Hand-over after the visit to a contractor who washes solar farms and large roofs.

They need a radio-controlled, tracked solar panel cleaning robot, with a stand to service it on. Hand crews are slow, and walking on the panels cracks cells. We expect to sell 200 a year.

**The work**
- It scrubs with water, in strips at least 700 mm wide, at 0.45 m/s or more. Rows are worked to and fro, and turning round on the glass costs time.
- Panels slope up to 15 degrees, are wet, and can reach 80 °C. Frame joints make steps of up to 10 mm.
- At work, only soft material may touch the glass.
- It must stop by itself at an edge, and when the radio link is lost. The remote works at 915 MHz.

**Supplies**
- Water comes from their reel hose, with a G3/8 end, at up to 8 bar. The hose may pull with 50 N from any side.
- Power is 24 V, to suit their chargers: two hours on a charge at an average of 360 W.
- All electrical units are to be IP65.

**Handling**
- Ready to work, it may be 1,250 mm long and 1,050 mm wide, to fit their trailer.
- Two people lift it on to the panels, so 40 kg is the limit with the battery in. If one of them slips, a single handhold must bear 320 N.

**Money and maker**
The selling price should be near 18,000 dollars, which leaves about 7,000 to build one. The maker is a sheet-metal and machine shop. It will pay for one mould at most, and has two fitters for final assembly.

The designer's answer:

### What the slope and the hose ask for

I allow 34 kg with the battery. On 15 degrees that pulls 34 × 9.81 × sin 15° = 86 N downhill, and the hose adds 50 N. Steps of 10 mm, hot glass and a wet body shape most of the rest.

### A brush at each end

One head would have to be turned round at every row's end. It would also unbalance the robot: 5 kg hung 460 mm ahead of the middle of a 24 kg machine moves its centre of mass about 80 mm forward. Two equal heads balance each other and clean both ways. Apart from battery, electrics and the rear skirt's notched corners, the robot is the same when turned half round, so one head and one track set are designed once and built twice.

Each nylon brush is 792 mm long and 180 mm across. A gearmotor in line with it would put 136 mm of case outside the end plate, 427 mm from the middle. With the heads facing opposite ways, that makes 1,126 mm, over the limit. So the motor lies in a box on the hood and drives through a 1:1 toothed belt, and the width is 928 mm. Its rated 2 N m at 300 rpm gives 27 N at the glass, 73 mm from the brush axis. Whether that suffices for caked dirt needs a test.

### Two motors in a 380 mm body

A track gearmotor with its bell reaches 256 mm in from the side wall. Two end to end need 512 mm, so they sit at opposite corners, each driving one track.

The wheels have 46 teeth of 10 mm, so 70 rpm gives 0.54 m/s. Climbing with the hose and both brushes dragging takes (86 + 50 + 54) / 2 = 95 N a track, or 6.9 N m at the 73 mm pitch radius. Skidding round as it climbs adds about 0.6 × 322 N × 420 / (4 × 470) = 43 N, which makes 10.1 N m. The motor is rated at 10 and peaks at 22.

At peak the belt pulls 300 N. The wheel overhangs its hub, so the outer 6002 bearing takes 300 × 46.5 / 26 = 540 N. The hub carries this, so most of the belt's pull bypasses the gearbox. A 0.5 N m brake on the motor holds 23 N m behind the 47:1 gear.

### Rubber on the glass, acetal in the wheels

Sixteen hollow rubber pads are bonded to each belt. That is 6,400 a year, so the one mould goes to them. The 800 main wheels are turned and hobbed from acetal. Three road wheels a side press the belt's lower run flat between the main wheels. Their axles also tie the 5 mm outer plate to the body.

Acetal grows faster than steel. Bearing seats are therefore 0.7% tight; at 80 °C about 0.1% is left. The belt is set at 20 °C with 23 mm of sag.

### Heads that fold by hand

Lifting a head takes about 50 N × 0.337 m = 17 N m. Motors could do it, but two more drives cost money, and a person needs only some 40 N at the hood's edge. Each head swings 83 degrees on two 6000 bearings. At work its tail plates rest on polyurethane buffers, with up to 180 N on each, and the bristles bend 17 mm. The head is free to rise over a frame.

### Keeping the hose off the tracks

A boom on top turns freely and carries the hose 384 mm out, beyond the tracks and arms. The hose's 50 N makes 19 N m at the spindle. The two bushes, 53 mm apart, take 360 N each, or 1.2 MPa. Water passes a rotary elbow, the hollow spindle and a tee, then 8 mm hoses to two spray pipes with four nozzles each.

### Edges and radio

Four ultrasonic sensors look down through the floor and four outside the tracks, all 39 mm above the glass. A 10 mm step and 5 mm of give in the pads leave 24 mm, outside their 20 mm blind zone. The floor sensors lie 252 mm from the middle, and the robot tips when its centre of mass, near the middle, passes the edge. At 0.54 m/s, braking at 1 m/s² takes 146 mm. That leaves 106 mm, or 0.2 s, for sensors, controller and brakes to react; their delays, and the braking that wet glass allows downhill, must still be worked out.

An aluminium body blocks the radio. Each lid therefore has two openings 244 mm wide, three quarters of a wavelength at 915 MHz, closed by ASA panes. The receiver's stop contact feeds both the main relay and the brakes, so a lost link drops both.

### A folded body that drains

The body's shell, the hoods and the arms are 5052 sheet, 1.2 to 3 mm thick, laser-cut, folded and TIG-welded. A moulded body would need tools we don't have. Each hatch has a welded coaming that presses 2 mm into a sponge strip. Six floor drains let out what still gets in. The drive shafts are stainless; the axles and brush stubs are 7075. Turned parts come from bar, and the stand is sawn and welded from 30 mm steel tube, 376 mm wide, so that it fits between the tracks.

### Bought parts and wiring

Gearmotors, belts, brushes, bearings, sensors, receiver, nozzles and fittings are bought. Brushed motors keep the drivers simple. The battery is 25.2 V, 41 Ah, and its plug is sealed. A 30 A fuse and a relay feed four motor drivers in a sealed box, whose plugs face up under the rear hatch. Brush cables leave through glands in the end walls and unplug at the heads.

### Building and servicing

Road wheels go in while the body is empty, so that a long driver reaches their inner screws. Each motor, bell and hub is joined on the bench and enters through the side wall. Both main wheels are laid into the belt and slide on with it. Control box and battery drop through the hatches, and heads come last. To change a brush, the belt cover and belt come off, the bearing housings are unscrewed and the brush is lifted out. The plain end's housing and bearing are pulled off, and the worn sleeve slides off once four screws are out.

### Check against the brief

- **Strip and speed:** met, about 790 mm against 700 and 0.54 m/s against 0.45.
- **Size:** met, about 1,130 by 928 mm with the heads down, against 1,250 by 1,050.
- **Mass:** I budgeted 28 kg for the robot and 6.4 kg for the stand. My sum with the battery is nearer 34 kg, over that budget but under 40; to be weighed.
- **15 degrees:** torque met for climbing, 6.9 of the rated 10 N m. Turning there takes 10.1 before losses, just over the rating, and leans on the motors' short peak. Climbing also needs a grip of 190 / 322 = 0.59, which wet glass may not give. So the brushes must turn against each other: their drags cancel, leaving 8.1 N m and 0.42, both to be tested. On a roof a safety line must hold it as well, since it could slide off on to someone. Each robot is to come with one, not in the model yet, whose forked end hooks into the two lifting eyes up the slope. The second person keeps it taut from above, through a rope brake on a roof anchor, or a track will draw it in; without an anchor the robot stays off that roof. A taut line holds 86 + 50 = 136 N, which bends even a single eye's foot to only 136 × 13 / 45 = 39 MPa, where welded 5052 yields at about 65. To be tried with a sliding robot.
- **10 mm steps:** clearance met, with 26 mm under the floor's screw heads; climbing them in the wet to be tested.
- **80 °C:** not shown for the bearing seats: creep of the hot acetal can use up their last 0.1%, so it must be worked out, or the seats sleeved in metal. A sag of 15 mm would be used up once the wheels are some 26 K warmer than when it was set, and a tight belt loads the hub bearings. For 60 K the belt therefore starts with 15 × √(60/26) = 23 mm. To be tested, as is the battery's temperature inside the body, where its cells may pass their usual limit of 60 °C and then need a heat shield; the jack screw can reset the sag. So much of it may let the belt jump teeth when cold; that is to be tried at the motors' peak pull.
- **Soft contact:** met at work. Whether 334 N on two tracks of 420 × 80 mm, 5 kPa on the flat, spares the cells must be asked of the panels' makers. Raised heads have no lock, and their tails reach 8 mm below the pads, so heads are folded on the stand only and the robot is carried with them down. A head dropped from upright may dent a pivot bearing, so its fall must be damped. Safe holding of raised heads is missed: each needs a catch that locks by itself, or 5 kg can fall on someone's hands. Still to be worked out are where it grips the tail, clear of the side sensor, how it leaves the head free to rise at work, and how it is let go without a hand under the head.
- **Edge and lost link:** provided for; stopping distance and radio reception through the panes to be tested.
- **Water and hose:** 8 bar gives 7 MPa in the spray pipe's wall, and the push-in fittings are rated at 10 bar; nozzles and hoses are to be pressure-tested. The boom sees about 23 MPa under 50 N, against some 105 at yield by its welds; the folded cover that carries it is to be load-tested.
- **Two hours:** met on paper; to be tested. Five strings of cells would hold 731 Wh, which gives 2.03 h when new and falls short with age. The pack has seven, 731 × 7/5 = 1,023 Wh, for 2.84 h when new and 2.27 h at 80% of its capacity. That makes it 38 mm taller and about 1 kg heavier. Full charge is 29.4 V, so the customer's 24 V chargers must be checked against that.
- **IP65:** bought motors, sensors and receiver are rated for it; our boxes are to be tested. The usual open battery plug would miss it, so the battery has a sealed screw-on plug, rated at the fuse's 30 A. A second such plug, for the charger's lead, has yet to be added to the model.
- **320 N on one handle:** met on paper for the brackets; the 2 mm wall round their welded doublers is still to be worked out. A hand near one end puts two thirds of the load on one bracket, whose screw then pulls 213 × 47 / 11 = 910 N. Brackets 4 mm thick would bend to about 260 MPa there, against 190 at yield. Ours are 6 mm thick, with the screw 16 mm from the middle of the leg, clear of the bend: 910 × 16 / 132 = 110 MPa. To be proof-loaded.
- **Cost:** not costed; parts and shop hours must be priced against 7,000 dollars, and assembly timed for two fitters and 200 a year. One mould, repeated halves, brushed motors and hand-folded heads serve it.

### Loose heads

The model that follows doesn't have the catches for its raised heads, and they hold up its release.

design.py (build123d, millimetres) builds the pieces and their assembly, and ends with product, the parts list, where each made piece names the folder of its shop programs. Part 1 of 4:

FILE: design.py
"""Tracked solar panel cleaning robot on its service stand, with both brush heads folded up.

But for its battery and electrics, the robot is the same when turned half round about Z, so one track set
(at +Y) and one head (at +X) are laid out here and fitted twice. Heights are measured from the main
wheels' axis. Sizes in a head are measured from its brush axis, with +X toward the glass.
"""
import math

from build123d import *


# ---------------------------------------------------------------- stock and fasteners
SKIN, THIN, SHEET, PLATE, THICK = 1.2, 1.5, 2, 3, 6  # aluminium 5052
SEAM = 0.2  # half the slit between two flanges of one blank
EDGE_BREAK = 0.3  # on the cut edges of sheet that is too large to tumble
PITCH = {3: 0.5, 4: 0.7, 5: 0.8, 6: 1, 8: 1.25, 9.73: 0.907, 16.66: 1.337, 18: 1}
G18, G38 = 9.73, 16.66  # ISO 228 G1/8 and G3/8
CLEAR = {3: 3.4, 4: 4.5, 5: 5.5, 6: 6.6, 8: 9}
CLINCH = {3: (4.2, 6.3, 1.5), 4: (5.4, 7.9, 2), 5: (6.4, 8.7, 2)}  # shank, body, height
GRIP = 0.006  # on the radius of a bearing's seat: m5 and M7
PLASTIC_GRIP = 0.007  # of a seat's diameter in acetal, which keeps it tight to 90 C
BEARINGS = {"608": (8, 22, 7, 12.5), "6000": (10, 26, 8, 15.1), "6002": (15, 32, 9, 20.4)}  # bore, outside, width, inner ring; stainless, sealed on both sides

# ---------------------------------------------------------------- stand
AXLE_HEIGHT = 478
STAND_L, STAND_W, STAND_SHIFT = 574, 376, -34
TUBE, TUBE_WALL, TUBE_R, PLUG_HEAD = 30, 1.5, 3, 4
LOW_RAIL_Z, LOW_RAIL_Y, CROSS_RAIL_DROP = 62, 75, 10
VENT = 4  # lets welding gas out of closed tubes

# ---------------------------------------------------------------- body
BODY_X, BODY_Y, DECK_Y, FLOOR_Z = 283, 190, 160, -65
DECK = [(32, 180), (185, 152), (BODY_X, 57)]  # the deck's creases, from the middle out
SHOULDER_DROP = (37, 36, 28)  # the side wall's top edge lies so far under each facet of the deck
CHIN = [(BODY_X, -45), (270, FLOOR_Z)]
HATCH_Y, HATCH_FROM, HATCH_TO, HATCH_R = 135, 18, 70, 8  # along the upper and the lower slope
TONGUE_W, TONGUE_L, CATCH_AT, CATCH_HOLES = 44, 24, 30, 30
BRACKET = [(62, 90), (80, 70)]
WINDOW, WINDOW_X = (44, 50), 31
EYE_AT, EYE_R, EYE_HOLE, EYE_H, EYE_BASE, EYE_LEAN = 115, 11, 10, 13, 30, 30
LOOPS_AT, LOOP_RISE, LOOP_R, LOOP_H = (24, 96), 22, 5.5, 6.5
GLAND_Y, GLAND_Z, STOW_Y = 164, 24, 66
SKIRT_TOP, SKIRT_H, SKIRT_SCREW_Z, SKIRT_SCREWS = 2, 90, -6, (-175, -58, 58, 175)
HANDLE_X, HANDLE_Z, HANDLE_W, HANDLE_T, GRIP_L, GRIP_Y, GRIP_Z = 87, 117, 22, 6, 136, 237, 136
DOUBLER, DOUBLER_DROP, BEAM = (44, 32), 6, (58, 16)
# A floor sensor stands back in a threaded boss, level with the side sensors, so that the glass stays beyond its blind zone when the pads give or a joint passes.
SENSOR_X, SENSOR_Y, SENSOR_D, SENSOR_L, SENSOR_IN = 252, 140, 18, 52, 10
SENSOR_BOSS_D, SENSOR_BOSS_H, SENSOR_SEAT, SENSOR_MOUTH = 28, 18, 26, 22.8  # the mouth opens wider than the beam
# A side sensor lies on the track plate's outer face, behind the arm, and looks down 20 mm outside the track and 40 mm above the glass.
SIDE_SENSOR, SIDE_SENSOR_AT, SIDE_SENSOR_HOLES, LENS_AT, LENS_D = (32, 20, 10), (134, -45), 18, 11, 7
SENSOR_EAR, SIDE_LEAD_AT, LEAD_CLIP_Z = 5.5, (101, 2), -14
DRAIN_D, DRAIN_X, DRAIN_Y = 8, (-256, 0, 256), 178  # along both walls, so that one lies lowest on any slope
RIB_TOP, RIB_TIP, RIB_X = 112, 6, 155

# ---------------------------------------------------------------- lids
LID_Y, LID_LIFT, LID_TOP_L, LID_TIP = 153, 16, 173, (282, 103)
LID_RIM, LID_CHEEK, LID_NOTCH = 14, 19, (85, 70, 20)
LID_PIVOT, LUG_Y, LUG_R, LUG_TAPER, LID_BUSH = (268, 101.5), 147, 7, 8, (7, 4)
PULL_AT, PULL_SPAN, PULL_APEX, PULL_FOOT, PULL_WAIST, PULL_R = 44, 42, 42, 50, 20, 10
# A coaming stands round each hatch, and its edge presses into a closed loop of sponge strip under the lid.
COAMING_Y, COAMING_FROM, COAMING_TO = HATCH_Y + 2.5, 11, HATCH_TO + 2.5  # its outer faces
SEAL_W, SEAL_T, SEAL_SQUEEZE = 10, 6, 2
ROLLER_R, ROLLERS = 3, (5, 9)  # the catch's rollers lie so far from its middle and above the deck
STRIKE_FOOT, STRIKE_NECK, STRIKE_HEAD, STRIKE_TIP, STRIKE_RAMP = (16, 2), 3, 7.4, (1.6, 1.5), 35
LID_SWING = 95
# Two plastic panes lie flush in each lid, in its colour, and let the radio through. Each laps under the sheet: a land sets its height, and beside it lies the glue.
PANE_Y, UPPER_PANE, LOWER_PANE, PANE_R = 122, (73, 163), (10, 52), 6  # the openings, along the lid's top and its slope
PANE_T, PANE_GAP, PANE_LAND, PANE_LAP, PANE_GLUE = 4, 0.4, 2, 8, 0.8

# ---------------------------------------------------------------- hose boom
BRIDGE_X, BRIDGE_Z, BRIDGE_Y, BRIDGE_SCREW = 29.5, 204, (56, 76, 102), (19, 92)
FLANGE, FLANGE_T, FLANGE_HOLES = 40, 5, 30
NUT_BAR, NUT_BAR_X, SPINDLE_PILOT = (16, 90), 17, 18
SLEEVE_Z, SLEEVE_D, SLEEVE_L, SPINDLE_D, BUSH_D, BUSH_L, BUSH_T = 235, 38, 68, 20, 23, 16.5, 1.5
BOOM_Z, BOOM_D, BOOM_WALL, BOOM_L, BOOM_SLOT = 286, 30, 1.5, 360, (135, 44, 12)
BOOM_TURN, HOSE_D = -89, 8

# ---------------------------------------------------------------- tracks
BELT_PITCH, BELT_TEETH, WHEEL_TEETH = 10, 130, 46  # DIN 7721 T10 with a K6 guide
BELT_BACK, BELT_LAND, BELT_TOOTH, GUIDE = 1, 1, ((1.74, 2.5), (2.65, 0)), (6, 4)
PITCH_R = WHEEL_TEETH * BELT_PITCH / (2 * math.pi)
WHEEL_X = (BELT_TEETH - WHEEL_TEETH) * BELT_PITCH / 4
TRACK_GAP, TRACK_W = 5, 80
TRACK_MID = TRACK_GAP + TRACK_W / 2  # along an axle, sizes count from the side wall's outer face
WHEEL_R, DISH_R, WEB = PITCH_R - BELT_LAND, 63, (41, 65)
BACK_DISH_R, BACK_DISH_DEEP, WHEEL_BOSS_R, WEB_RELIEF = 65, 50, 21, (48, 57)
WHEEL_MODULE, WHEEL_SHIFT, GROOVE_ANGLE, GROOVE_PLAY = 3, 1.4, 14.5, 1  # the T10 grooves, from a stock hob
WHEEL_HOLES, WHEEL_HOLE_D, WHEEL_HOLE_R = 7, 24, 35
PADS, PAD_L, PAD_H, PAD_FIRST = 16, 70, 20, 225
PAD_SOLE, PAD_ROOF, PAD_WEB, PAD_WAIST, PAD_CELL = 2.5, 2.5, 2.5, 4.5, (3.5, 7.5)
TREAD_ROWS, TREAD_BASE, TREAD_H, TREAD_GROOVE = 4, 20, 1.5, 1.6
ROAD_X, ROAD_R, ROAD_FACES, ROAD_WEB, ROAD_DISH_R = (-74, 0, 74), 36, (17, 81), (35, 57), 31.5
ROAD_RECESS, ROAD_RECESS_DEEP = (15, 29), 49
ROAD_Z = ROAD_R - (WHEEL_R - BELT_TOOTH[0][1])
GUARD = [(25, 35), (90, 23), (130, 5)]
PLATE_Y, PLATE_T, PLATE_END, PLATE_BOTTOM, LOBE, BOSS_H = 290, 5, 136, -33, (17, 7, 10), 12
AXLE_L = PLATE_Y - PLATE_T - BODY_Y  # the plate is welded over gauge pins 0.3 longer, so that the road axles slip in, and their screws draw it up
HUB_D, HUB_SPIGOT, HUB_PCD, STUD_END = 98, 54, 86, 80
BELL_L, BELL_D, BELL_RIM, BELL_PCD = 68, 59, 70, 62  # motor and bell pass through the side wall, screwed to their hub
PENNY_T, SHIM_T = 2, 1
HUB_BEARINGS, SEAL_AT, CIRCLIP_AT, WHEEL_FLOAT = (-6, 20), 29.8, -7.1, 0.1
SPACER_GAP = HUB_BEARINGS[1] - HUB_BEARINGS[0] - BEARINGS["6002"][2]  # between the two bearings of a hub or an idler
IDLER_BACK = WEB[1] - SPACER_GAP - 2 * BEARINGS["6002"][2]  # the idler's bearings lie to both sides of the belt's middle
WHEEL_KEY, SHAFT_KEY = (6, 20, 53), (5, 22, -22.5)  # width, length, middle; DIN 6885
COUPLING_AT, COUPLING_L, COUPLING_D, COUPLING_SETS = -63, 53, 26, (13, 40)
# A belt is set at 20 C with 23 mm of sag in its lower run, which the wheels take up as they grow on a hot panel.
BLOCK, BLOCK_T, BLOCK_HOLE, IDLER_FLANGE, IDLER_SLOT, JACK_LUG, JACK_Y = (40, 60), 12, 8.4, 74, (28, 14.3), 48, 8.5
TRACK_MOTOR = dict(d=56, gear=58, can=52, long=92, shaft=14, out=32, boss=32, lip=4, pcd=44, screw=5, first=45, cap=38)  # the cap holds brake and encoder
MOTOR_KEY = (5, 22, 18)

# ---------------------------------------------------------------- head pivots
# At work a head hangs on its lower stops, with the bristles bent 17 mm by the glass; it is free to rise over frames.
PIVOT, HEAD_SWING = (123, -15), 83
ARM_Y, ARM_FLANGE, ARM_LEAN, ARM_BEND_R = 308, 13, 2.7, 4
ARM_HEEL = [(-26, -27), (28, -27)]  # from the pivot
SLOTS, SLOT_W, SLOT_IN, SLOT_OUT = 9, 9.5, ((108, 44), (94.6, 212.7)), ((138.7, 32.4), (153, 190))
# The tails of a raised head reach below the pads, so heads are folded up on the stand only; the robot is carried and shipped with them down.
TAIL_HOLES = 34
TAIL = [(-27, 27, 6), (-27, -24, 3), (-18, -26, 1), (-16, -83, 3), (2, -87, 5), (11, -81, 5), (22.5, -47, 20), (27, -15, 20), (27, 27, 6)]
STOP, STOP_HOLES, STOP_FOOT, SPARE_X = (74, 2), 36, (50, 23, 4), (48, 59)
STOP_PILOT = (12, 4)  # in a reamed hole of the track plate; it locates the post and carries both stops' loads
BUFFER_D, BUFFER_SEAT, BUFFER_AT, BUFFER_L, BUFFER_GRIP = 26, 16, 7, 10, 0.4
NECK_D, NECK_END, NECK_BUFFER_D, CAP_T, SCALLOP_R = 12, 25, 18, 4, 14  # a neck buffer 1 mm smaller lets a worn brush 3.5 mm lower

# ---------------------------------------------------------------- heads
BRUSH = (170, 319)
HOOD = [(-101, 36), (-65, 83), (-10, 104), (11, 104)]
CHEEK = [(25, 40), (31, 15)]
HEAD_Y = 427
HOOD_Y = HEAD_Y - PLATE
BRUSH_D, RINGS, RING_PITCH, RING_W, TUFTS = 180, 33, 24, (6, 20), 60
CORE_D, CORE_WALL, CORE_Y, CORE_SCREW_Y = 50, 1, 406, 398
# The core screws seat on the core, and their heads drive the brush's sleeve: in holes at the pulley's end, in slots at the other, where it is free to grow.
DOG_HOLE, DOG_TRAVEL = 7.2, 3.5
HOUSING_T, HOUSING_R, HOUSING_EAR, HOUSING_HOLES = 13, 21, 8, 58
BRUSH_BEARING_Y = 412
RIVETS, RIVET_HOLE, BACKING = (-38, 64.5), 5, (-66, -28, 74)
BOX_X, BOX_Y, BOX_BEVEL, COVER_Y, COVER_NOSE, NOSE_R = -157, 222, 16, 464, 30, 44
BOX_SCREW, COVER_SCREW, COVER_PLAY = (-126, 239), (-18, 437), 0.4
LUG_PLAY = 0.1  # the cover's lugs are tacked in place with the cover screwed to them
SOCKET_X, SOCKET_HOLES = -128, 21
PULLEY_TEETH, PULLEY_PITCH, DRIVE_BELT_TEETH, PULLEY_Y = 20, 5, 70, 428  # HTD 5M
MOTOR_X = -(DRIVE_BELT_TEETH - PULLEY_TEETH) * PULLEY_PITCH / 2
BRUSH_MOTOR = dict(d=45, gear=44, can=44, long=92, shaft=12, out=32, boss=22, lip=2.5, pcd=38, screw=4, first=0, cap=0)
SHAFT_FLAT = 5.5
SPRAY_AT, PIPE_H, PIPE_D, PIPE_WALL, PIPE_Y = 27, 52, 20, 1, 402
NOZZLES, CLAMPS, INLET_Y, INLET_L = (-387, -129, 129, 387), (-252, 252), -168, 32
SPACER_L, SPACER_WASHER, CLAMP_W, CLAMP_SCREW_X = 30, 1.6, 20, 22
TAPE_W, TAPE_T, CLOTH, FLAP_TIP, FLAP_R, HEM_W, SIDE_HEM_L, STITCH_IN = 50, 2.5, 1, (68, 76), 12, 12, 40, (4, 10)

# ---------------------------------------------------------------- electrics
DECK_FLOOR = FLOOR_Z + SHEET
# The control box stands on edge under the rear hatch, with its plugs and fuses on top. Its own X points down.
CONTROL, CONTROL_X, CONTROL_LID_RIM, GASKET_T = (120, 250, 76), -172, 16, 3
FOOT_H, FOOT_L, FOOT_W, FOOT_HOLES = 10, 22, 48, 28
LID_PLAY = 0.4  # on each side, between a folded box and its lid
CONTROL_SCREW_Y, PORT_Z, SOCKETS_Y = 80, 46, (-107, -75, 75, 107)
FUSES_AT, BOX_GLAND_AT, SIGNALS_AT, PORT_D = [(-48, 38), (-24, 52)], (0, 38), [(24, 52), (48, 38)], 16  # (y, z); 30 A and 2 A; radio and sensors
DRIVER, DRIVER_HOLES, DRIVERS_AT = (52, 64), (43, 55), (28, 86)
CONTROLLER, CONTROLLER_HOLES, BOARD_T, STANDOFF_H = (104, 96), (94, 86), 1.6, 8
DRIVER_PLUGS = {"signal": (0, 27), "supply": (-8, -25), "motor": (8, -25)}
CONTROLLER_PLUGS = {"drivers": [(-28, -37), (-28, 37), (28, -37), (28, 37)], "tracks": [(0, -37), (0, 37)], "sensors": (-40, 0),
                    "radio": (-14, -25), "supply": (14, -25), "relay": (14, 26)}
RELAY_Y, BUS_Y, WALL_PARTS_Z = 30, -40, 46
SENSOR_HUB, HUB_PORTS, SENSOR_HUB_HOLES = (32, 140, 18), (8, (14, 42)), 124
BATTERY, BATTERY_X, CELLS, TRAY_H, STRAP = (86, 230, 138), 130, (78, 216, 112), 34, (25, 1.5, -60)  # the cells lie across, in five layers
BREATHER, BREATHER_AT = (4, 12, 0.3), (24, 124)  # hole, and the membrane over it that lets the sealed case breathe
BATTERY_SCREW_Y, BATTERY_SOCKET_Y, DISPLAY_AT, SWITCH_AT = 95, 40, (11, -92), (-26, -92)
RECEIVER, RECEIVER_HOLES, ANTENNA_AT = (120, 90, 40), (106, 74), (51, -10)

# ---------------------------------------------------------------- bought units
JACK_L, SET_SCREW_L, SHAFT_ROOT, MOTOR_THREAD, PULLEY_HUB, PULLEY_L, BRUSH_SLEEVE = 35, 6, 12, 10, 8, 28, 56
FITTING_HEX, FITTING_THREAD, FITTING_L, FITTING_AXIS, FITTING_REACH = 5, 6, 21, 13.5, 23.5
CLAMP_LUG, CLAMP_THREAD, NOZZLE_NECK = 8, 10, 27
CATCH_BASE, ROLLER_PIN, ROLLER_TRAVEL, GASKET_FREE, FLANGE_EAR = 2, 2.5, (-0.5, 2.2), 4.4, 3
DISPLAY_DEEP, SWITCH_DEEP = 18, 17
GLANDS = {12: (15, 22, 7.4), 16: (19, 25, 10.4)}  # across flats, height, bore
HEAD_SOCKET_D, BOX_SOCKET_D, SOCKET_FLANGE, SOCKET_NOSE, SOCKET_DEEP, PLUG_GAP, PLUG_L, ANGLED_PLUG = 17, 21, 2.5, 13, 15, 4.5, 60, (32, 36)
BLIND_NUT, STANDOFF_THREAD = (7.1, 11.2), 4  # thread and height
RELAY, BUS, RELAY_EAR, BUS_EAR, FUSE_DEEP = (28, 28, 26), (42, 22, 20), 22, 27, 40
SIGNAL_NOSE, SIGNAL_DEEP, SIGNAL_PLUG_L, SENSOR_PLUG_L, LEAD_D, SENSOR_LEAD_D, SENSOR_GROMMET, HUB_THREAD = 13, 12, 50, 30, 4, 3.5, 11, 8


# ---------------------------------------------------------------- geometry shared by several pieces
def unit(a, b):
    return (Vector(*b) - Vector(*a)).normalized()


def inset(points, offsets):
    """A chain of (x, y) points with each stretch moved to its right by its own offset."""
    lines = []
    for a, b, offset in zip(points, points[1:], offsets):
        way = unit(a, b)
        shift = Vector(way.Y, -way.X) * offset
        lines.append((Vector(*a) + shift, Vector(*b) + shift, way))
    chain = [lines[0][0]]
    for (_, end, u), (start, _, v) in zip(lines, lines[1:]):
        turn = u.cross(v).Z
        chain += [end + u * ((start - end).cross(v).Z / turn)] if abs(turn) > 1e-6 else [end, start]
    return [(p.X, p.Y) for p in (*chain, lines[-1][1])]


def mirrored(half):
    """A whole profile from its +X half."""
    return [(-x, z) for x, z in half[::-1]] + half


def facing(origin, z_dir, x_dir=None):
    return Plane(origin=origin, x_dir=x_dir, z_dir=z_dir).location


def slope(a, b):
    """The plane of a facet that runs from a to b in (x, z) and along Y, with its z to the left of that way."""
    way = unit(a, b)
    return Plane(origin=(a[0], 0, a[1]), x_dir=(way.X, 0, way.Y), z_dir=(-way.Y, 0, way.X))


def strip(profile, y0, y1):
    """The facets of a strip that follows an (x, z) profile."""
    return {k: [(a[0], y0, a[1]), (b[0], y0, b[1]), (b[0], y1, b[1]), (a[0], y1, a[1])] for k, (a, b) in enumerate(zip(profile, profile[1:]))}


def outline(*corners):
    """A polygon of (x, y) corners; a third number rounds that corner."""
    with BuildSketch() as sketch:
        make_face(Wire.make_polygon([c[:2] for c in corners]).edges())
        for corner in corners:
            if len(corner) > 2:
                fillet(sketch.vertices().sort_by_distance(corner[:2])[0], corner[2])
    return sketch.sketch


def chamfered(profile):
    """The (radius, z) points of a turned profile; a third number chamfers that corner."""
    points = []
    for before, corner, after in zip([profile[-1], *profile], profile, [*profile[1:], profile[0]]):
        moves = [unit(corner[:2], side[:2]) * corner[2] for side in (before, after)] if len(corner) > 2 else [Vector()]
        points += [(corner[0] + move.X, corner[1] + move.Y) for move in moves]
    return points


def half_section(profile):
    return Plane.XZ * outline(*chamfered(profile))


def tapped(d, depth):
    """What a drill and a tap take out of a blind hole, from z = 0 down."""
    core, drilled = round((d - PITCH[d]) * 20) / 40, depth + 3 * PITCH[d]
    with BuildPart() as room:
        revolve(half_section([(0, 0), (d / 2, 0), (d / 2, -depth), (core, -depth), (core, -drilled), (0, -drilled - 0.6 * core)]))
    return room.part


def folded(facets, t, bends, inside, r=None, covers=(), seam=SEAM):
    """Sheet of thickness t, folded along the given pairs of facets with the inner radius r.

    A facet lists the corners of the face that looks away from the point inside; a fourth number rounds a corner.
    Where it meets a facet that it isn't bent to, it stops at the inner corner for a weld; those under covers run through.
    """
    r, own = r or t, list(dict.fromkeys(name for pair in bends for name in pair))
    corners = {name: [Vector(*c[:3]) for c in facet] for name, facet in facets.items()}
    ring = lambda name: list(zip(corners[name], [*corners[name][1:], corners[name][0]]))
    winding = {name: sum((a.cross(b) for a, b in ring(name)), Vector()).normalized() for name in facets}

    def shared(a, b, other):
        """The way into the other facet from the edge a-b, if it has that edge too."""
        way = (b - a).normalized()
        for p, q in ring(other):
            low, high = sorted(((p - a).dot(way), (q - a).dot(way)))
            if max((p - a).cross(way).length, (q - a).cross(way).length) < 1e-3 and min(high, (b - a).length) - max(low, 0) > 0.5:
                return winding[other].cross(q - p).normalized()

    normal = {own[0]: winding[own[0]] * math.copysign(1, winding[own[0]].dot(corners[own[0]][0] - Vector(*inside)))}
    offsets, folds = {name: [0] * len(corners[name]) for name in own}, []
    for parent, child in bends:
        for a, b in ring(parent):
            if (onward := shared(a, b, child)) is not None:
                inward = winding[parent].cross(b - a).normalized()
                normal[child] = normal[parent].cross(inward).cross(onward)
                angle, convex = 180 - inward.get_angle(onward), onward.dot(normal[parent]) < 0
                folds.append((parent, child, a, (b - a).normalized(), inward, onward, angle, convex, (r + t * convex) * math.tan(math.radians(angle / 2))))
    for name in own:
        for k, (a, b) in enumerate(ring(name)):
            for other in (other for other in facets if other != name and shared(a, b, other) is not None):
                angle = 180 - winding[name].cross(b - a).get_angle(shared(a, b, other))
                setbacks = [fold[-1] for fold in folds if {name, other} == set(fold[:2])]
                weld = 0 if name in covers and abs(angle - 90) < 1 else t * math.tan(math.radians(angle / 2))
                offsets[name][k] = setbacks[0] if setbacks else weld + seam * (other in own)
    trimmed = {}
    with BuildPart() as sheet:
        for name in own:
            plane = Plane(origin=corners[name][0], z_dir=winding[name])
            flat = [tuple(plane.to_local_coords(c))[:2] for c in corners[name]]
            chain = inset([*flat, *flat[:2]], [-offset for offset in (*offsets[name], offsets[name][0])])[1:-1]
            chain = [p for p, q in zip(chain, [chain[-1], *chain]) if math.dist(p, q) > 1e-6]
            for corner, point in zip(facets[name], flat):
                if len(corner) > 3:
                    k = min(range(len(chain)), key=lambda k: math.dist(chain[k][:2], point))
                    chain[k] = (*chain[k], corner[3])
            trimmed[name] = [plane.from_local_coords(p[:2]) for p in chain]
            extrude(plane * outline(*chain), t, dir=-normal[name])
        for parent, child, a, way, inward, onward, angle, convex, setback in folds:
            spans = [[(p - a).dot(way) for p in trimmed[name] if (p - a - into * setback).cross(way).length < 1e-3] for name, into in ((parent, inward), (child, onward))]
            start, end = (a + inward * setback + way * s for s in (max(map(min, spans)), min(map(max, spans))))
            depth = normal[parent] * t
            axis = Axis(start + normal[parent] * (-r - t if convex else r), inward.cross(normal[parent]) * (1 if convex else -1))
            revolve(Face(Wire.make_polygon([start, end, end - depth, start - depth])), axis, angle)
    return sheet.part


def deburred(part):
    """A sheet piece with its cut edges broken on both sides, all but those of round holes and bend reliefs."""
    beside = {}
    for face in part.faces():
        for edge in face.edges():
            beside.setdefault(edge, []).append(face)
    burrs = []
    for edge, faces in beside.items():
        start = edge @ 0
        a, b = faces[0].normal_at(start), faces[-1].normal_at(start)
        if edge.length > THICK + 1 and not edge.is_closed and abs(a.dot(b)) < 0.01:
            burrs.append(Solid.sweep(Face(Wire.make_polygon([start + way * EDGE_BREAK for way in (a - 2 * b, b - 2 * a, a + b)])), edge))
    with BuildPart() as piece:
        add(part)
        add(burrs, mode=Mode.SUBTRACT)
    return piece.part


def open_box(length, width, height, t, up=1):
    """A box folded from one blank, with its outer bottom on z = 0 and its walls toward up."""
    rim = [(length / 2, -width / 2), (length / 2, width / 2), (-length / 2, width / 2), (-length / 2, -width / 2)]
    walls = {k: [(*a, 0), (*b, 0), (*b, up * height), (*a, up * height)] for k, (a, b) in enumerate(zip(rim, [*rim[1:], rim[0]]))}
    return folded({"bottom": [(*p, 0) for p in rim], **walls}, t, [("bottom", k) for k in (1, 3, 0, 2)], (0, 0, up), covers=(0, 2))


def hole_at(origin, way, d, depth=2 * THICK):
    """A round hole through sheet, square to it."""
    with Locations(facing(origin, way)):
        Cylinder(d / 2, depth, mode=Mode.SUBTRACT)


def grid(x, y):
    return [(i * x / 2, j * y / 2) for i in (-1, 1) for j in (-1, 1)]


X, Y, Z = Vector(1, 0, 0), Vector(0, 1, 0), Vector(0, 0, 1)
UP = (Align.CENTER, Align.CENTER, Align.MIN)
DOWN = (Align.CENTER, Align.CENTER, Align.MAX)
CREASE = inset([(0, DECK[0][1]), *DECK, CHIN[0]], [*SHOULDER_DROP, 0])[1:-1]
TOP_SLOPE, LOW_SLOPE = slope(*DECK[:2]), slope(*DECK[1:])
LID_TOP = TOP_SLOPE.offset(LID_LIFT)
LID_SLOPE = slope(tuple(LID_TOP.from_local_coords((LID_TOP_L, 0)))[::2], LID_TIP)
SPRAY = slope(*HOOD[:2]) * Pos(SPRAY_AT, 0, 0)
INLET_WAY = Plane(SPRAY).to_local_coords(SPRAY.position - Z)
TAPE_FACET = slope(*HOOD[1:3]) * Pos(math.dist(*HOOD[1:3]) / 2, 0, 0)


# ================================================================ stand
def stand_tube(length, vented=True):
    with BuildPart() as tube:
        with BuildSketch():
            RectangleRounded(TUBE, TUBE, TUBE_R)
            RectangleRounded(TUBE - 2 * TUBE_WALL, TUBE - 2 * TUBE_WALL, TUBE_R - TUBE_WALL, mode=Mode.SUBTRACT)
        extrude(amount=length / 2, both=True)
        if vented:
            hole_at((TUBE / 2, 0, 0), X, VENT)
    return tube.part


STAND_TOP = AXLE_HEIGHT + FLOOR_Z
LEG_L, LONG_RAIL_L, CROSS_RAIL_L = STAND_TOP - 2 * PLUG_HEAD, STAND_L - 2 * TUBE, STAND_W - 2 * TUBE


def make_stand_leg():
    return stand_tube(LEG_L, vented=False)


def make_stand_long_rail():
    return stand_tube(LONG_RAIL_L)


def make_stand_cross_rail():
    return stand_tube(CROSS_RAIL_L)


# ================================================================ body, TIG welded from three kinds of blank
def body_facets():
    top, crease = mirrored(DECK), mirrored(CREASE)
    facets = {f"deck {k}": facet for k, facet in strip(top, -DECK_Y, DECK_Y).items()}
    facets |= {f"floor {k}": facet for k, facet in strip(mirrored(CHIN[::-1]), -BODY_Y, BODY_Y).items()}
    for s in (1, -1):
        facets[f"side {s}"] = [(x, s * BODY_Y, z) for x, z in crease + mirrored(CHIN[::-1])[::-1]]
        half = [(DECK_Y, DECK[2][1]), (BODY_Y, CREASE[2][1]), (BODY_Y, CHIN[0][1])]
        facets[f"end {s}"] = [(s * BODY_X, y, z) for y, z in mirrored(half)]
        for k in range(5):
            facets[f"shoulder {s} {k}"] = [(x, s * y, z) for (x, z), y in ((top[k], DECK_Y), (top[k + 1], DECK_Y), (crease[k + 1], BODY_Y), (crease[k], BODY_Y))]
    return facets


SENSORS = grid(2 * SENSOR_X, 2 * SENSOR_Y)
SIDE_SENSORS = [(s * SIDE_SENSOR_AT[0], SIDE_SENSOR_AT[1]) for s in (1, -1)]
SIDE_SENSOR_SCREWS = [(x + k * SIDE_SENSOR_HOLES / 2, z) for x, z in SIDE_SENSORS for k in (1, -1)]
SIDE_LEADS = [(s * SIDE_LEAD_AT[0], SIDE_LEAD_AT[1]) for s in (1, -1)]
BOX_FEET = [(CONTROL_X + CONTROL[2] / 2 + x, y) for x, y in grid(FOOT_HOLES, CONTROL[1] - FOOT_L - 2)]
SENSOR_HUB_SCREWS = [(0, s * SENSOR_HUB_HOLES / 2) for s in (-1, 1)]
HUB_SCREWS = grid(*[HUB_PCD / math.sqrt(2)] * 2)
BELL_SCREWS = [(u * BELL_PCD / 2, v * BELL_PCD / 2) for u, v in ((1, 0), (0, 1), (-1, 0), (0, -1))]
BRIDGE_SCREWS = grid(*(2 * v for v in BRIDGE_SCREW))


def make_floor():
    bends = [("floor 1", "floor 0"), ("floor 1", "floor 2"), ("floor 0", "end -1"), ("floor 2", "end 1")]
    with BuildPart() as floor:
        add(folded(body_facets(), SHEET, bends, (0, 0, 0)))
        for s in (1, -1):
            hole_at((s * BODY_X, s * GLAND_Y, GLAND_Z), X, 12.2)  # M12 gland
            for y in SKIRT_SCREWS:
                hole_at((s * BODY_X, y, SKIRT_SCREW_Z), X, CLINCH[4][0])
        for x, y in SENSORS:
            hole_at((x, y, FLOOR_Z), Z, SENSOR_SEAT)
        for x, y in BOX_FEET:
            hole_at((x, y, FLOOR_Z), Z, CLEAR[5])
        for x, y in SENSOR_HUB_SCREWS:
            hole_at((x, y, FLOOR_Z), Z, CLEAR[4])
        for x in DRAIN_X:
            for s in (1, -1):
                hole_at((x, s * DRAIN_Y, FLOOR_Z), Z, DRAIN_D)
    return floor.part


def make_side_wall():
    with BuildPart() as wall:
        add(folded(body_facets(), SHEET, [("side 1", f"shoulder 1 {k}") for k in (0, 4, 1, 3, 2)], (0, 0, 0), covers=["side 1"], seam=3 * SEAM))
        with BuildSketch(Plane.XZ.offset(-BODY_Y)):
            with Locations((WHEEL_X, 0)):
                Circle(BELL_RIM / 2 + 0.25)
                with Locations(*HUB_SCREWS):
                    Circle(CLINCH[5][0] / 2)
            with Locations(*SIDE_LEADS):
                Circle(SENSOR_GROMMET / 2)
            with Locations((-WHEEL_X, 0)):
                SlotOverall(*IDLER_SLOT)
            with Locations(*[(x, ROAD_Z) for x in ROAD_X]):
                Circle(CLEAR[5] / 2)
            with Locations((-HANDLE_X, HANDLE_Z), (HANDLE_X, HANDLE_Z)):
                Circle(CLEAR[6] / 2)
        extrude(amount=SHEET, mode=Mode.SUBTRACT)
    return wall.part


def make_deck():
    bends = [("deck 2", "deck 1"), ("deck 2", "deck 3"), ("deck 1", "deck 0"), ("deck 3", "deck 4")]
    run, past = math.dist(*DECK[:2]), 3 * HATCH_R
    with BuildSketch() as upper:
        with Locations(((HATCH_FROM + run + past) / 2, 0)):
            RectangleRounded(run + past - HATCH_FROM, 2 * HATCH_Y, HATCH_R)
        with Locations((HATCH_FROM, 0)):
            RectangleRounded(2 * TONGUE_L, TONGUE_W, 4, mode=Mode.SUBTRACT)  # carries the catch
        with Locations((CATCH_AT, -CATCH_HOLES / 2), (CATCH_AT, CATCH_HOLES / 2)):
            Circle(CLINCH[3][0] / 2)
    with BuildSketch() as lower:
        with Locations(((HATCH_TO - past) / 2, 0)):
            RectangleRounded(HATCH_TO + past, 2 * HATCH_Y, HATCH_R)
    with BuildPart() as deck:
        add(folded(body_facets(), SHEET, bends, (0, 0, 0)))
        for turn in (Rot(0, 0, 0), Rot(0, 0, 180)):
            extrude(turn * (TOP_SLOPE * upper.sketch), 2 * SHEET, both=True, mode=Mode.SUBTRACT)
            extrude(turn * (LOW_SLOPE * lower.sketch), 2 * SHEET, both=True, mode=Mode.SUBTRACT)
        for x, y in BRIDGE_SCREWS:
            hole_at((x, y, DECK[0][1]), Z, CLINCH[4][0])
    return deck.part


def under_lid(depth, start, end):
    """The (x, z) line that lies so far under the lid, between two places along the deck's upper and lower slope."""
    line = inset([tuple(LID_TOP.origin)[::2], tuple(LID_SLOPE.origin)[::2], LID_TIP], [THIN + depth] * 2)
    way, foot = unit(*line[1:]), LOW_SLOPE.from_local_coords((end, 0))
    along = Vector(LOW_SLOPE.x_dir.X, LOW_SLOPE.x_dir.Z)
    last = Vector(*line[1]) + way * ((Vector(foot.X, foot.Z) - Vector(*line[1])).dot(along) / way.dot(along))
    return [tuple(LID_TOP.from_local_coords((start, 0, -THIN - depth)))[::2], line[1], (last.X, last.Y)]


COAMING_TOP = under_lid(SEAL_T - SEAL_SQUEEZE, COAMING_FROM, COAMING_TO)
COAMING_FOOT = [tuple(TOP_SLOPE.from_local_coords((COAMING_FROM, 0)))[::2], DECK[1], tuple(LOW_SLOPE.from_local_coords((COAMING_TO, 0)))[::2]]


def make_coaming():  # the upper wall and both sides
    facets = strip([COAMING_FOOT[0], COAMING_TOP[0]], -COAMING_Y, COAMING_Y)
    facets |= {f"side {s}": [(x, s * COAMING_Y, z) for x, z in COAMING_TOP + COAMING_FOOT[::-1]] for s in (1, -1)}
    with BuildPart() as coaming:
        add(folded(facets, THIN, [(0, "side 1"), (0, "side -1")], (DECK[1][0], 0, DECK[1][1])))
    return coaming.part


def make_coaming_end():  # the lower wall, between the sides
    with BuildPart() as end:
        Box(math.dist(COAMING_FOOT[-1], COAMING_TOP[-1]), 2 * (COAMING_Y - THIN), THIN, align=(Align.MIN, Align.CENTER, Align.MIN))
    return end.part


def make_deck_beam():  # closes the ridge to a box under the boom
    width, high = BEAM
    facets = strip(mirrored([(width / 2, 0), (width / 2, high)]), SHEET - DECK_Y, DECK_Y - SHEET)
    with BuildPart() as beam:
        add(folded(facets, THIN, [(1, 0), (1, 2)], (0, 0, 1)))
    return beam.part


def make_inner_bracket():
    facets = strip(mirrored(BRACKET), SHEET - BODY_Y, BODY_Y - SHEET)
    with BuildPart() as bracket:
        add(folded(facets, THIN, [(1, 0), (1, 2)], (0, 0, 0)))
        with BuildSketch(Plane.XY.offset(BRACKET[0][1])):
            with Locations((-WINDOW_X, 0), (WINDOW_X - 10, 0)):
                RectangleRounded(*WINDOW, 6)
            with Locations(*grid(*RECEIVER_HOLES)):
                Circle(CLEAR[4] / 2)
            with Locations(ANTENNA_AT):
                Circle(4.5)
            with Locations((0, -125), (0, 125)):  # lightening
                RectangleRounded(84, 80, 8)
        extrude(amount=-THIN, mode=Mode.SUBTRACT)
    return bracket.part


def make_track_guard():
    with BuildPart() as guard:
        add(folded(strip(mirrored(GUARD), 0, AXLE_L), SHEET, [(2, 1), (2, 3), (1, 0), (3, 4)], (0, 0, 0), r=20))
    return guard.part


STOPS = [(s * STOP[0], STOP[1]) for s in (1, -1)]
STOP_SCREWS = [(x, z + k * STOP_HOLES / 2) for x, z in STOPS for k in (1, -1)]
SPARE_HOLES = [(s * x, STOP[1] + k * STOP_HOLES / 2) for s in (1, -1) for x in SPARE_X for k in (1, -1)]


def make_track_plate():
    lobes = [p for x in ROAD_X[::-1] for p in ((x + LOBE[0], PLATE_BOTTOM), (x + LOBE[1], PLATE_BOTTOM - LOBE[2], 4), (x - LOBE[1], PLATE_BOTTOM - LOBE[2], 4), (x - LOBE[0], PLATE_BOTTOM))]
    (middle, z), reach = SIDE_SENSOR_AT, SIDE_SENSOR_HOLES / 2 + SENSOR_EAR
    ear = [(PLATE_END, PLATE_BOTTOM + 2, 4), (middle + reach, z + 2, 4), (middle + reach, z - SENSOR_EAR, 4), (middle - reach, z - SENSOR_EAR, 4), (middle - reach, PLATE_BOTTOM, 4)]
    edge = [*mirrored([*GUARD, (PLATE_END, -4)]), *ear, *lobes, *[(-x, *rest) for x, *rest in ear[::-1]]]
    with BuildPart() as plate:
        with BuildSketch():
            add(outline(*edge))
            with Locations(*[(x, ROAD_Z) for x in ROAD_X]):
                Circle(CLEAR[5] / 2, mode=Mode.SUBTRACT)
            with Locations(PIVOT, (-PIVOT[0], PIVOT[1])):
                Circle(8.2 / 2, mode=Mode.SUBTRACT)
            with Locations(*STOP_SCREWS, *SPARE_HOLES):
                Circle(5 / 2, mode=Mode.SUBTRACT)
            with Locations(*STOPS):
                Circle(STOP_PILOT[0] / 2, mode=Mode.SUBTRACT)
            with Locations(*SIDE_SENSOR_SCREWS):
                Circle(3 / 2, mode=Mode.SUBTRACT)
        extrude(amount=PLATE_T)
    return plate.part


def make_lifting_eye():
    with BuildPart() as eye:
        with BuildSketch():
            add(outline((-EYE_BASE / 2, 0), (EYE_BASE / 2, 0), (EYE_R, EYE_H + EYE_R, EYE_R - 0.5), (-EYE_R, EYE_H + EYE_R, EYE_R - 0.5)))
            with Locations((0, EYE_H)):
                Circle(EYE_HOLE / 2, mode=Mode.SUBTRACT)
        extrude(amount=PLATE)
    return eye.part


def make_hose_loop():
    with BuildPart() as loop:
        with BuildSketch():
            SlotCenterToCenter(2 * LOOP_H, 2 * (LOOP_R + PLATE), rotation=90)
            SlotCenterToCenter(2 * LOOP_H, 2 * LOOP_R, rotation=90, mode=Mode.SUBTRACT)
            split(bisect_by=Plane.ZX)
            with Locations((LOOP_R + PLATE, 0), (-LOOP_R - PLATE, 0)):
                Rectangle(2 * PLATE, PLATE, align=(Align.CENTER, Align.MIN))  # feet
        extrude(amount=PLATE)
    return loop.part


LUG_H = LOW_SLOPE.to_local_coords(Vector(LID_PIVOT[0], 0, LID_PIVOT[1])).Z


def make_lid_lug():
    taper = math.radians(LUG_TAPER)
    touch = (LUG_R * math.cos(taper), LUG_R * math.sin(taper))
    with BuildPart() as lug:
        with BuildSketch():
            Circle(LUG_R)
            add(outline(*mirrored([touch, (touch[0] + (touch[1] + LUG_H) * math.tan(taper), -LUG_H)])[::-1]))
            Circle(CLINCH[4][0] / 2, mode=Mode.SUBTRACT)
        extrude(amount=PLATE)
    return lug.part


def rib_outline():
    """A rib from the floor to the side wall's shoulder, with x upward from the wheels' axis, and the wall at y = -JACK_Y."""
    return outline((DECK_FLOOR, 3 - JACK_Y), (DECK_FLOOR + 3, -JACK_Y), (RIB_TOP, -JACK_Y), (RIB_TOP, RIB_TIP - JACK_Y), (20, 9, 20), (-20, 9, 20), (DECK_FLOOR, 3))


def make_tension_lug():  # also the rib beside the idler
    with BuildPart() as lug:
        with BuildSketch():
            add(rib_outline())
            Circle(6 / 2, mode=Mode.SUBTRACT)
        extrude(amount=THICK)
    return lug.part


def make_wall_rib():  # beside the drive hub
    with BuildPart() as rib:
        extrude(rib_outline(), PLATE)
    return rib.part


PIVOT_BOSS = [(4, 0), (9, 0), (9, BOSS_H, 0.5), (4, BOSS_H)]


def make_pivot_boss():  # M8
    with BuildPart() as boss:
        revolve(half_section(PIVOT_BOSS))
    return boss.part


SENSOR_BOSS = [(SENSOR_MOUTH / 2, -SHEET), (SENSOR_SEAT / 2 - 0.15, -SHEET, 0.4), (SENSOR_SEAT / 2 - 0.15, 0), (SENSOR_BOSS_D / 2, 0), (SENSOR_BOSS_D / 2, SENSOR_BOSS_H, 0.5),
               (SENSOR_D / 2, SENSOR_BOSS_H), (SENSOR_D / 2, SENSOR_IN - SHEET)]


def make_sensor_boss():  # M18 x 1; it stands in the floor and is welded round from below
    with BuildPart() as boss:
        revolve(half_section(SENSOR_BOSS))
    return boss.part


def make_skirt():
    with BuildPart() as skirt:
        with BuildSketch():
            with Locations((0, SKIRT_TOP - SKIRT_H / 2)):
                Rectangle(2 * (BODY_Y - SHEET), SKIRT_H)
            with Locations(*[(y, SKIRT_SCREW_Z) for y in SKIRT_SCREWS]):
                Circle(CLEAR[4] / 2, mode=Mode.SUBTRACT)
        extrude(amount=CLOTH)
    return skirt.part


def make_rear_skirt():  # its corners are notched to hang between the stand's rails
    with BuildPart() as skirt:
        add(make_skirt())
        with Locations(*[(s * BODY_Y, FLOOR_Z + 1) for s in (1, -1)]):
            Box(2 * (BODY_Y - STAND_W / 2 + TUBE + 2), SKIRT_H, 3 * CLOTH, align=(Align.CENTER, Align.MAX, Align.CENTER), mode=Mode.SUBTRACT)
    return skirt.part


def handle_bracket(side):
    x, half, end = side * GRIP_L / 2, HANDLE_W / 2, side * (HANDLE_X + HANDLE_W / 2)
    grip = Vector(GRIP_Y - BODY_Y, GRIP_Z - HANDLE_Z)
    way = unit((HANDLE_T, 0), tuple(grip))
    tips = [grip + way * half + Vector(-way.Y, way.X) * k * half for k in (1, -1)]
    facets = {"foot": [(x, 0, -half), (end, 0, -half, half - 0.2), (end, 0, half, half - 0.2), (x, 0, half)],
              "leg": [(x, 0, -half), (x, 0, half), (x, 14, half), *[(x, p.X, p.Y, half - 0.2) for p in tips], (x, 19, -half)]}
    with BuildPart() as bracket:
        add(folded(facets, HANDLE_T, [("foot", "leg")], (end, 1, 0), r=HANDLE_T + 1))
        hole_at((side * HANDLE_X, 0, 0), Y, CLEAR[6], 3 * HANDLE_T)
    return bracket.part


def make_handle_bracket_right():
    return handle_bracket(1)


def make_handle_bracket_left():
    return handle_bracket(-1)


def make_handle_doubler():
    with BuildPart() as doubler:
        with BuildSketch():
            with Locations((0, -DOUBLER_DROP)):
                RectangleRounded(*DOUBLER, 5)
            Circle(6 / 2, mode=Mode.SUBTRACT)
        extrude(amount=THICK)
    return doubler.part


def make_handle_grip():
    with BuildPart() as grip:
        Cylinder(HANDLE_W / 2, GRIP_L)
        Cylinder(HANDLE_W / 2 - TUBE_WALL, GRIP_L, mode=Mode.SUBTRACT)
        hole_at((HANDLE_W / 2, 0, 0), X, VENT)
    return grip.part


# ================================================================ lids
UPPER_PANE_AT, LOWER_PANE_AT = LID_TOP.location * Pos(sum(UPPER_PANE) / 2, 0), LID_SLOPE.location * Pos(sum(LOWER_PANE) / 2, 0)
PANE_STEPS = [(PANE_LAP, -PANE_T, -THIN - PANE_GLUE), (PANE_LAND, -THIN - PANE_GLUE, -THIN), (-PANE_GAP, -THIN, 0)]  # beyond the opening, bottom, top


def pane_plan(span, beyond=0):
    """Length, width and corner radius of a pane's opening, or of what lies so far beyond it."""
    return span[1] - span[0] + 2 * beyond, 2 * (PANE_Y + beyond), PANE_R + beyond


def make_lid():
    top = lambda x, y, z=0: tuple(LID_TOP.from_local_coords((x, y, z)))
    low = lambda x, y, z=0: tuple(LID_SLOPE.from_local_coords((x, y, z)))
    run = math.dist(tuple(LID_SLOPE.origin)[::2], LID_TIP)
    wide, narrow, deep = LID_NOTCH
    knee = inset([top(0, 0)[::2], low(0, 0)[::2], LID_TIP], (LID_RIM, LID_CHEEK))[1]
    facets = {"top": [top(0, -LID_Y), top(LID_TOP_L, -LID_Y), top(LID_TOP_L, LID_Y), top(0, LID_Y)],
              "slope": [low(0, -LID_Y), low(run, -LID_Y), (*low(run, -wide), 3), low(run - deep, -narrow), low(run - deep, narrow), (*low(run, wide), 3), low(run, LID_Y), low(0, LID_Y)],
              "lip": [low(run - deep, -narrow + 4), low(run - deep, narrow - 4), low(run - deep, narrow - 6, -LID_RIM), low(run - deep, -narrow + 6, -LID_RIM)],
              "rim": [top(0, -LID_Y), top(0, LID_Y), top(0, LID_Y, -LID_RIM), top(0, -LID_Y, -LID_RIM)]}
    for s in (1, -1):
        y = s * LID_Y
        facets[f"side {s}"] = [top(0, y), top(LID_TOP_L, y), (knee[0], y, knee[1]), top(0, y, -LID_RIM)]
        facets[f"cheek {s}"] = [low(0, y), low(run, y), (*low(run, y, -LID_CHEEK), 6), (knee[0], y, knee[1])]
    bends = [("top", "rim"), ("top", "side 1"), ("top", "side -1"), ("top", "slope"), ("slope", "lip"), ("slope", "cheek 1"), ("slope", "cheek -1")]
    with BuildPart() as lid:
        add(folded(facets, THIN, bends, (0, 0, 0), covers=["side 1", "side -1"]))
        for s in (1, -1):
            hole_at((LID_PIVOT[0], s * LID_Y, LID_PIVOT[1]), Y, LID_BUSH[0] + 0.3)
        for place, span in ((UPPER_PANE_AT, UPPER_PANE), (LOWER_PANE_AT, LOWER_PANE)):
            with BuildSketch(place):
                RectangleRounded(*pane_plan(span))
            extrude(amount=-THIN, mode=Mode.SUBTRACT)
    return lid.part


def radio_window(span):
    with BuildPart() as pane:
        for beyond, bottom, top in PANE_STEPS:
            with BuildSketch(Plane.XY.offset(bottom)):
                RectangleRounded(*pane_plan(span, beyond))
            extrude(amount=top - bottom)
    return pane.part


def make_upper_lid_pane():
    return radio_window(UPPER_PANE)


def make_lower_lid_pane():
    return radio_window(LOWER_PANE)


def make_lid_pull():
    lean = math.atan2(PULL_SPAN / 2, PULL_APEX)
    foot_z = THIN * math.sin(lean)
    facets = {}
    for s in (1, -1):
        at = lambda f, w: (s * PULL_SPAN / 2 * (1 - f), w / 2, foot_z + PULL_APEX * f)
        facets[s] = [at(0, -PULL_FOOT), at(0, PULL_FOOT), at(0.15, 0.65 * PULL_FOOT), at(0.35, PULL_WAIST), at(1, PULL_WAIST), at(1, -PULL_WAIST), at(0.35, -PULL_WAIST), at(0.15, -0.65 * PULL_FOOT)]
    with BuildPart() as pull:
        add(folded(facets, THIN, [(1, -1)], (0, 0, 0), r=PULL_R))
    return pull.part

def make_lid_strike():
    """An arrowhead whose shoulders the catch's rollers draw down, with heights from the deck."""
    ramp, top, (foot, high), (tip, low) = math.radians(STRIKE_RAMP), LID_LIFT - THIN, STRIKE_FOOT, STRIKE_TIP
    shoulder = lambda w: (w / 2, ROLLERS[1] - (ROLLER_R - (ROLLERS[0] - w / 2) * math.cos(ramp)) / math.sin(ramp))
    half = [(foot / 2, top), (foot / 2, top - high), (STRIKE_NECK / 2, top - high), shoulder(STRIKE_NECK), (*shoulder(STRIKE_HEAD), 1), (tip / 2, low)]
    with BuildPart() as strike:
        with BuildSketch():
            add(outline(*[(-p[0], *p[1:]) for p in half], *half[::-1]))
        extrude(amount=SHEET)
    return strike.part


# ================================================================ hose boom
def make_bridge_cover():
    top, foot, ear = BRIDGE_Y
    base = DECK[0][1] + SHEET
    facets = {"top": [(x, y, BRIDGE_Z) for x, y in ((-BRIDGE_X, -top), (BRIDGE_X, -top), (BRIDGE_X, top), (-BRIDGE_X, top))]}
    for s in (1, -1):
        facets[f"ramp {s}"] = [(-BRIDGE_X, s * top, BRIDGE_Z), (BRIDGE_X, s * top, BRIDGE_Z), (BRIDGE_X, s * foot, base), (-BRIDGE_X, s * foot, base)]
        facets[f"ear {s}"] = [(SHEET - BRIDGE_X, s * foot, base), (BRIDGE_X - SHEET, s * foot, base), (BRIDGE_X - SHEET, s * ear, base, 5), (SHEET - BRIDGE_X, s * ear, base, 5)]
        facets[f"side {s}"] = [(s * BRIDGE_X, -top, BRIDGE_Z), (s * BRIDGE_X, top, BRIDGE_Z), (s * BRIDGE_X, foot, base), (s * BRIDGE_X, -foot, base)]
    bends = [("top", "ramp 1"), ("top", "ramp -1"), ("ramp 1", "ear 1"), ("ramp -1", "ear -1"), ("top", "side 1"), ("top", "side -1")]
    with BuildPart() as cover:
        add(folded(facets, SHEET, bends, (0, 0, 0), covers=["side 1", "side -1"]))
        for s in (1, -1):
            hole_at((0, s * (top + foot) / 2, (BRIDGE_Z + base) / 2), (0, s * (BRIDGE_Z - base), foot - top), HOSE_D + 7, 3 * SHEET)
        for x, y in BRIDGE_SCREWS:
            hole_at((x, y, base), Z, CLEAR[4], 3 * SHEET)
        for x, y in grid(FLANGE_HOLES, FLANGE_HOLES):
            hole_at((x, y, BRIDGE_Z), Z, CLEAR[5])
        hole_at((0, 0, BRIDGE_Z), Z, SPINDLE_PILOT + 0.4)
    return cover.part


def make_nut_bar():  # carries the spindle's screws out to the cover's sides
    with BuildPart() as bar:
        with BuildSketch():
            with Locations((NUT_BAR_X, 0)):
                RectangleRounded(*NUT_BAR, 3)
            with Locations(*grid(FLANGE_HOLES, FLANGE_HOLES)[2:]):
                Circle(5 / 2, mode=Mode.SUBTRACT)
        extrude(amount=THICK)
    return bar.part


SPINDLE_NECK = SLEEVE_Z - BUSH_T - BRIDGE_Z
SPINDLE_CLIP = SLEEVE_Z + SLEEVE_L + BUSH_T + 0.3 - BRIDGE_Z
SPINDLE_L, WATERWAY, PORT_DEPTH = SPINDLE_CLIP + 4, 8.5, 8
SPINDLE = [(0, -SHEET), (SPINDLE_PILOT / 2, -SHEET, 0.4), (SPINDLE_PILOT / 2, 0), (27, 0), (27, FLANGE_T), (13, FLANGE_T), (13, SPINDLE_NECK), (SPINDLE_D / 2 - 0.03, SPINDLE_NECK),
           (SPINDLE_D / 2 - 0.03, SPINDLE_L, 0.6), (0, SPINDLE_L)]
SPINDLE_GROOVE = (19, SPINDLE_CLIP, 1.3)  # DIN 471


def circlip_groove(groove, shaft_d):
    d, z, width = groove
    revolve(half_section([(d / 2, z), (shaft_d, z), (shaft_d, z + width), (d / 2, z + width)]), mode=Mode.SUBTRACT)


def make_spindle():
    with BuildPart() as spindle:
        revolve(half_section(SPINDLE))
        Box(FLANGE, FLANGE, 3 * SPINDLE_L, mode=Mode.INTERSECT)
        circlip_groove(SPINDLE_GROOVE, SPINDLE_D)
        Hole(WATERWAY / 2)
        with Locations(Pos(0, 0, SPINDLE_L), Pos(0, 0, -SHEET) * Rot(180, 0, 0)):
            add(tapped(G18, PORT_DEPTH), mode=Mode.SUBTRACT)
        with Locations(*grid(FLANGE_HOLES, FLANGE_HOLES)):
            Hole(CLEAR[5] / 2)
    return spindle.part


SLEEVE = [(BUSH_D / 2, 0, 0.5), (SLEEVE_D / 2, 0, 1), (SLEEVE_D / 2, SLEEVE_L, 1), (BUSH_D / 2, SLEEVE_L, 0.5)]


def make_boom_sleeve():
    with BuildPart() as sleeve:
        revolve(half_section(SLEEVE))
    return sleeve.part


BOOM_START = 13
COUPLING_PLUG, COUPLING_OUT, COUPLING_SCREW = 16, 24, 8


def make_boom_tube():
    with BuildPart() as tube:
        with BuildSketch(Plane.YZ.offset(BOOM_START)):
            Circle(BOOM_D / 2)
            Circle(BOOM_D / 2 - BOOM_WALL, mode=Mode.SUBTRACT)
        extrude(amount=BOOM_L - BOOM_START)
        Cylinder(SLEEVE_D / 2, 2 * BOOM_D, mode=Mode.SUBTRACT)  # saddle on the sleeve
        with BuildSketch():
            with Locations((BOOM_SLOT[0], 0)):
                SlotOverall(*BOOM_SLOT[1:])
        extrude(amount=BOOM_D, mode=Mode.SUBTRACT)
        hole_at((BOOM_L - COUPLING_SCREW, 0, -BOOM_D / 2), Z, CLEAR[3])
    return tube.part


HOSE_COUPLING = [(0, -COUPLING_PLUG), (BOOM_D / 2 - BOOM_WALL - 0.15, -COUPLING_PLUG, 0.8), (BOOM_D / 2 - BOOM_WALL - 0.15, 0), (BOOM_D / 2, 0), (BOOM_D / 2, 10), (16.5, 10),
                 (16.5, COUPLING_OUT, 1.5), (0, COUPLING_OUT)]
COUPLING_PORT, COUPLING_THREAD = 12, 5.5


def make_hose_coupling():
    with BuildPart() as coupling:
        revolve(half_section(HOSE_COUPLING))
        Hole(WATERWAY / 2)
        with Locations((0, 0, COUPLING_OUT)):
            add(tapped(G38, COUPLING_PORT), mode=Mode.SUBTRACT)  # G3/8 for the reel hose
        with Locations(Pos(0, 0, -COUPLING_PLUG) * Rot(180, 0, 0)):
            add(tapped(G18, PORT_DEPTH), mode=Mode.SUBTRACT)
        with Locations(facing((BOOM_D / 2 - BOOM_WALL, 0, -COUPLING_SCREW), X)):
            add(tapped(3, COUPLING_THREAD), mode=Mode.SUBTRACT)
    return coupling.part


# ================================================================ tracks
def on_belt(s, h, centres=2 * WHEEL_X, r=PITCH_R):
    """The point s along a belt's pitch line from the top of its -X wheel, and h outside that line."""
    lap = centres + math.pi * r
    s %= 2 * lap
    turn, s = (1, s) if s < lap else (-1, s - lap)
    if s <= centres:
        return turn * (s - centres / 2), turn * (r + h)
    a = (s - centres) / r
    return turn * (centres / 2 + (r + h) * math.sin(a)), turn * (r + h) * math.cos(a)


WHEEL_GROOVE = (2 * (WHEEL_R - GUIDE[1] - 0.5), TRACK_MID - GUIDE[0] / 2 - 0.5, GUIDE[0] + 1)  # for the belt's guide


def wheel_profile(bore):
    inner, outer = TRACK_GAP, TRACK_GAP + TRACK_W
    back = [(WHEEL_BOSS_R, bore[-1][1]), (WHEEL_BOSS_R, BACK_DISH_DEEP), (WEB_RELIEF[0], BACK_DISH_DEEP), WEB_RELIEF, (BACK_DISH_R, WEB_RELIEF[1])]
    return [(BACK_DISH_R, inner, 1), (WHEEL_R, inner), (WHEEL_R, outer), (DISH_R, outer, 1), (DISH_R, WEB[1], 4), *bore, *back]


def bearing_pair(name, low, high):
    """The bore of an acetal wheel, with a bearing's seat at each end."""
    _, outside, width, _ = BEARINGS[name]
    seat, lip = round(outside * (1 - PLASTIC_GRIP), 2) / 2, outside / 2 - 2
    return [(seat, high, 0.5), (seat, high - width), (lip, high - width), (lip, low + width), (seat, low + width), (seat, low, 0.5)]


def tooth_gap():
    """One hobbed groove of a track wheel, about +X."""
    rolling, angle = WHEEL_MODULE * WHEEL_TEETH / 2, math.radians(GROOVE_ANGLE)
    involute = lambda a: math.tan(a) - a
    tooth = (WHEEL_MODULE * (math.pi / 2 + 2 * WHEEL_SHIFT * math.tan(angle)) - GROOVE_PLAY) / (2 * rolling)
    half = lambda r: math.pi / WHEEL_TEETH - tooth - involute(angle) + involute(math.acos(rolling * math.cos(angle) / r))
    flank = [(r * math.cos(half(r)), r * math.sin(half(r))) for r in (rolling + WHEEL_MODULE * (WHEEL_SHIFT - 1.25), WHEEL_R + 0.2)]
    return outline(*flank, *[(x, -y) for x, y in flank[::-1]])


def track_wheel(profile):
    with BuildPart() as wheel:
        revolve(half_section(profile))
        circlip_groove(WHEEL_GROOVE, 2 * WHEEL_R)
        with BuildSketch():
            with PolarLocations(0, WHEEL_TEETH):
                add(tooth_gap())
            with PolarLocations(WHEEL_HOLE_R, WHEEL_HOLES):
                Circle(WHEEL_HOLE_D / 2)
        extrude(amount=2 * TRACK_W, mode=Mode.SUBTRACT)
    return wheel.part


DRIVE_WHEEL = wheel_profile([(10, WEB[1], 0.5), (10, WEB[0], 0.5)])
IDLER_WHEEL = wheel_profile(bearing_pair("6002", IDLER_BACK, WEB[1]))
WHEEL_KEYWAY, COUPLING_KEYWAY = 12.8, 9.3  # from the axis; DIN 6885


def make_drive_wheel():
    with BuildPart() as wheel:
        add(track_wheel(DRIVE_WHEEL))
        Box(2 * WHEEL_KEYWAY, WHEEL_KEY[0], 2 * TRACK_W, align=UP, mode=Mode.SUBTRACT)  # two keyways
    return wheel.part


def make_idler_wheel():
    return track_wheel(IDLER_WHEEL)


def pad_frame(middle):
    """Where a pad lies on the belt: its x along the belt, its y outward."""
    at, ahead = on_belt(middle, BELT_BACK), on_belt(middle, BELT_BACK + 1)
    return Plane(origin=at, x_dir=(ahead[1] - at[1], at[0] - ahead[0], 0), z_dir=(0, 0, 1))


def pad_section():
    """A pad's hollow section: a six-sided cell between two waisted ones."""
    end, top = PAD_L / 2, PAD_H - TREAD_H
    low, high = PAD_SOLE, top - PAD_ROOF
    waist, (neck, belly) = (low + high) / 2, PAD_CELL
    near, far = neck + PAD_WEB, end - PAD_WEB - 0.5
    side_cell = [(near, low), (far, low), (far - PAD_WAIST, waist), (far, high), (near, high), (belly + PAD_WEB, waist)]
    with BuildSketch() as section:
        add(outline(*mirrored([(end, 0), (end, low), (end - PAD_WAIST, waist), (end, high), (end, top)])))
        for cell in (mirrored([(neck, low), (belly, waist), (neck, high)]), side_cell, [(-x, y) for x, y in side_cell[::-1]]):
            add(outline(*cell), mode=Mode.SUBTRACT)
    return section.sketch
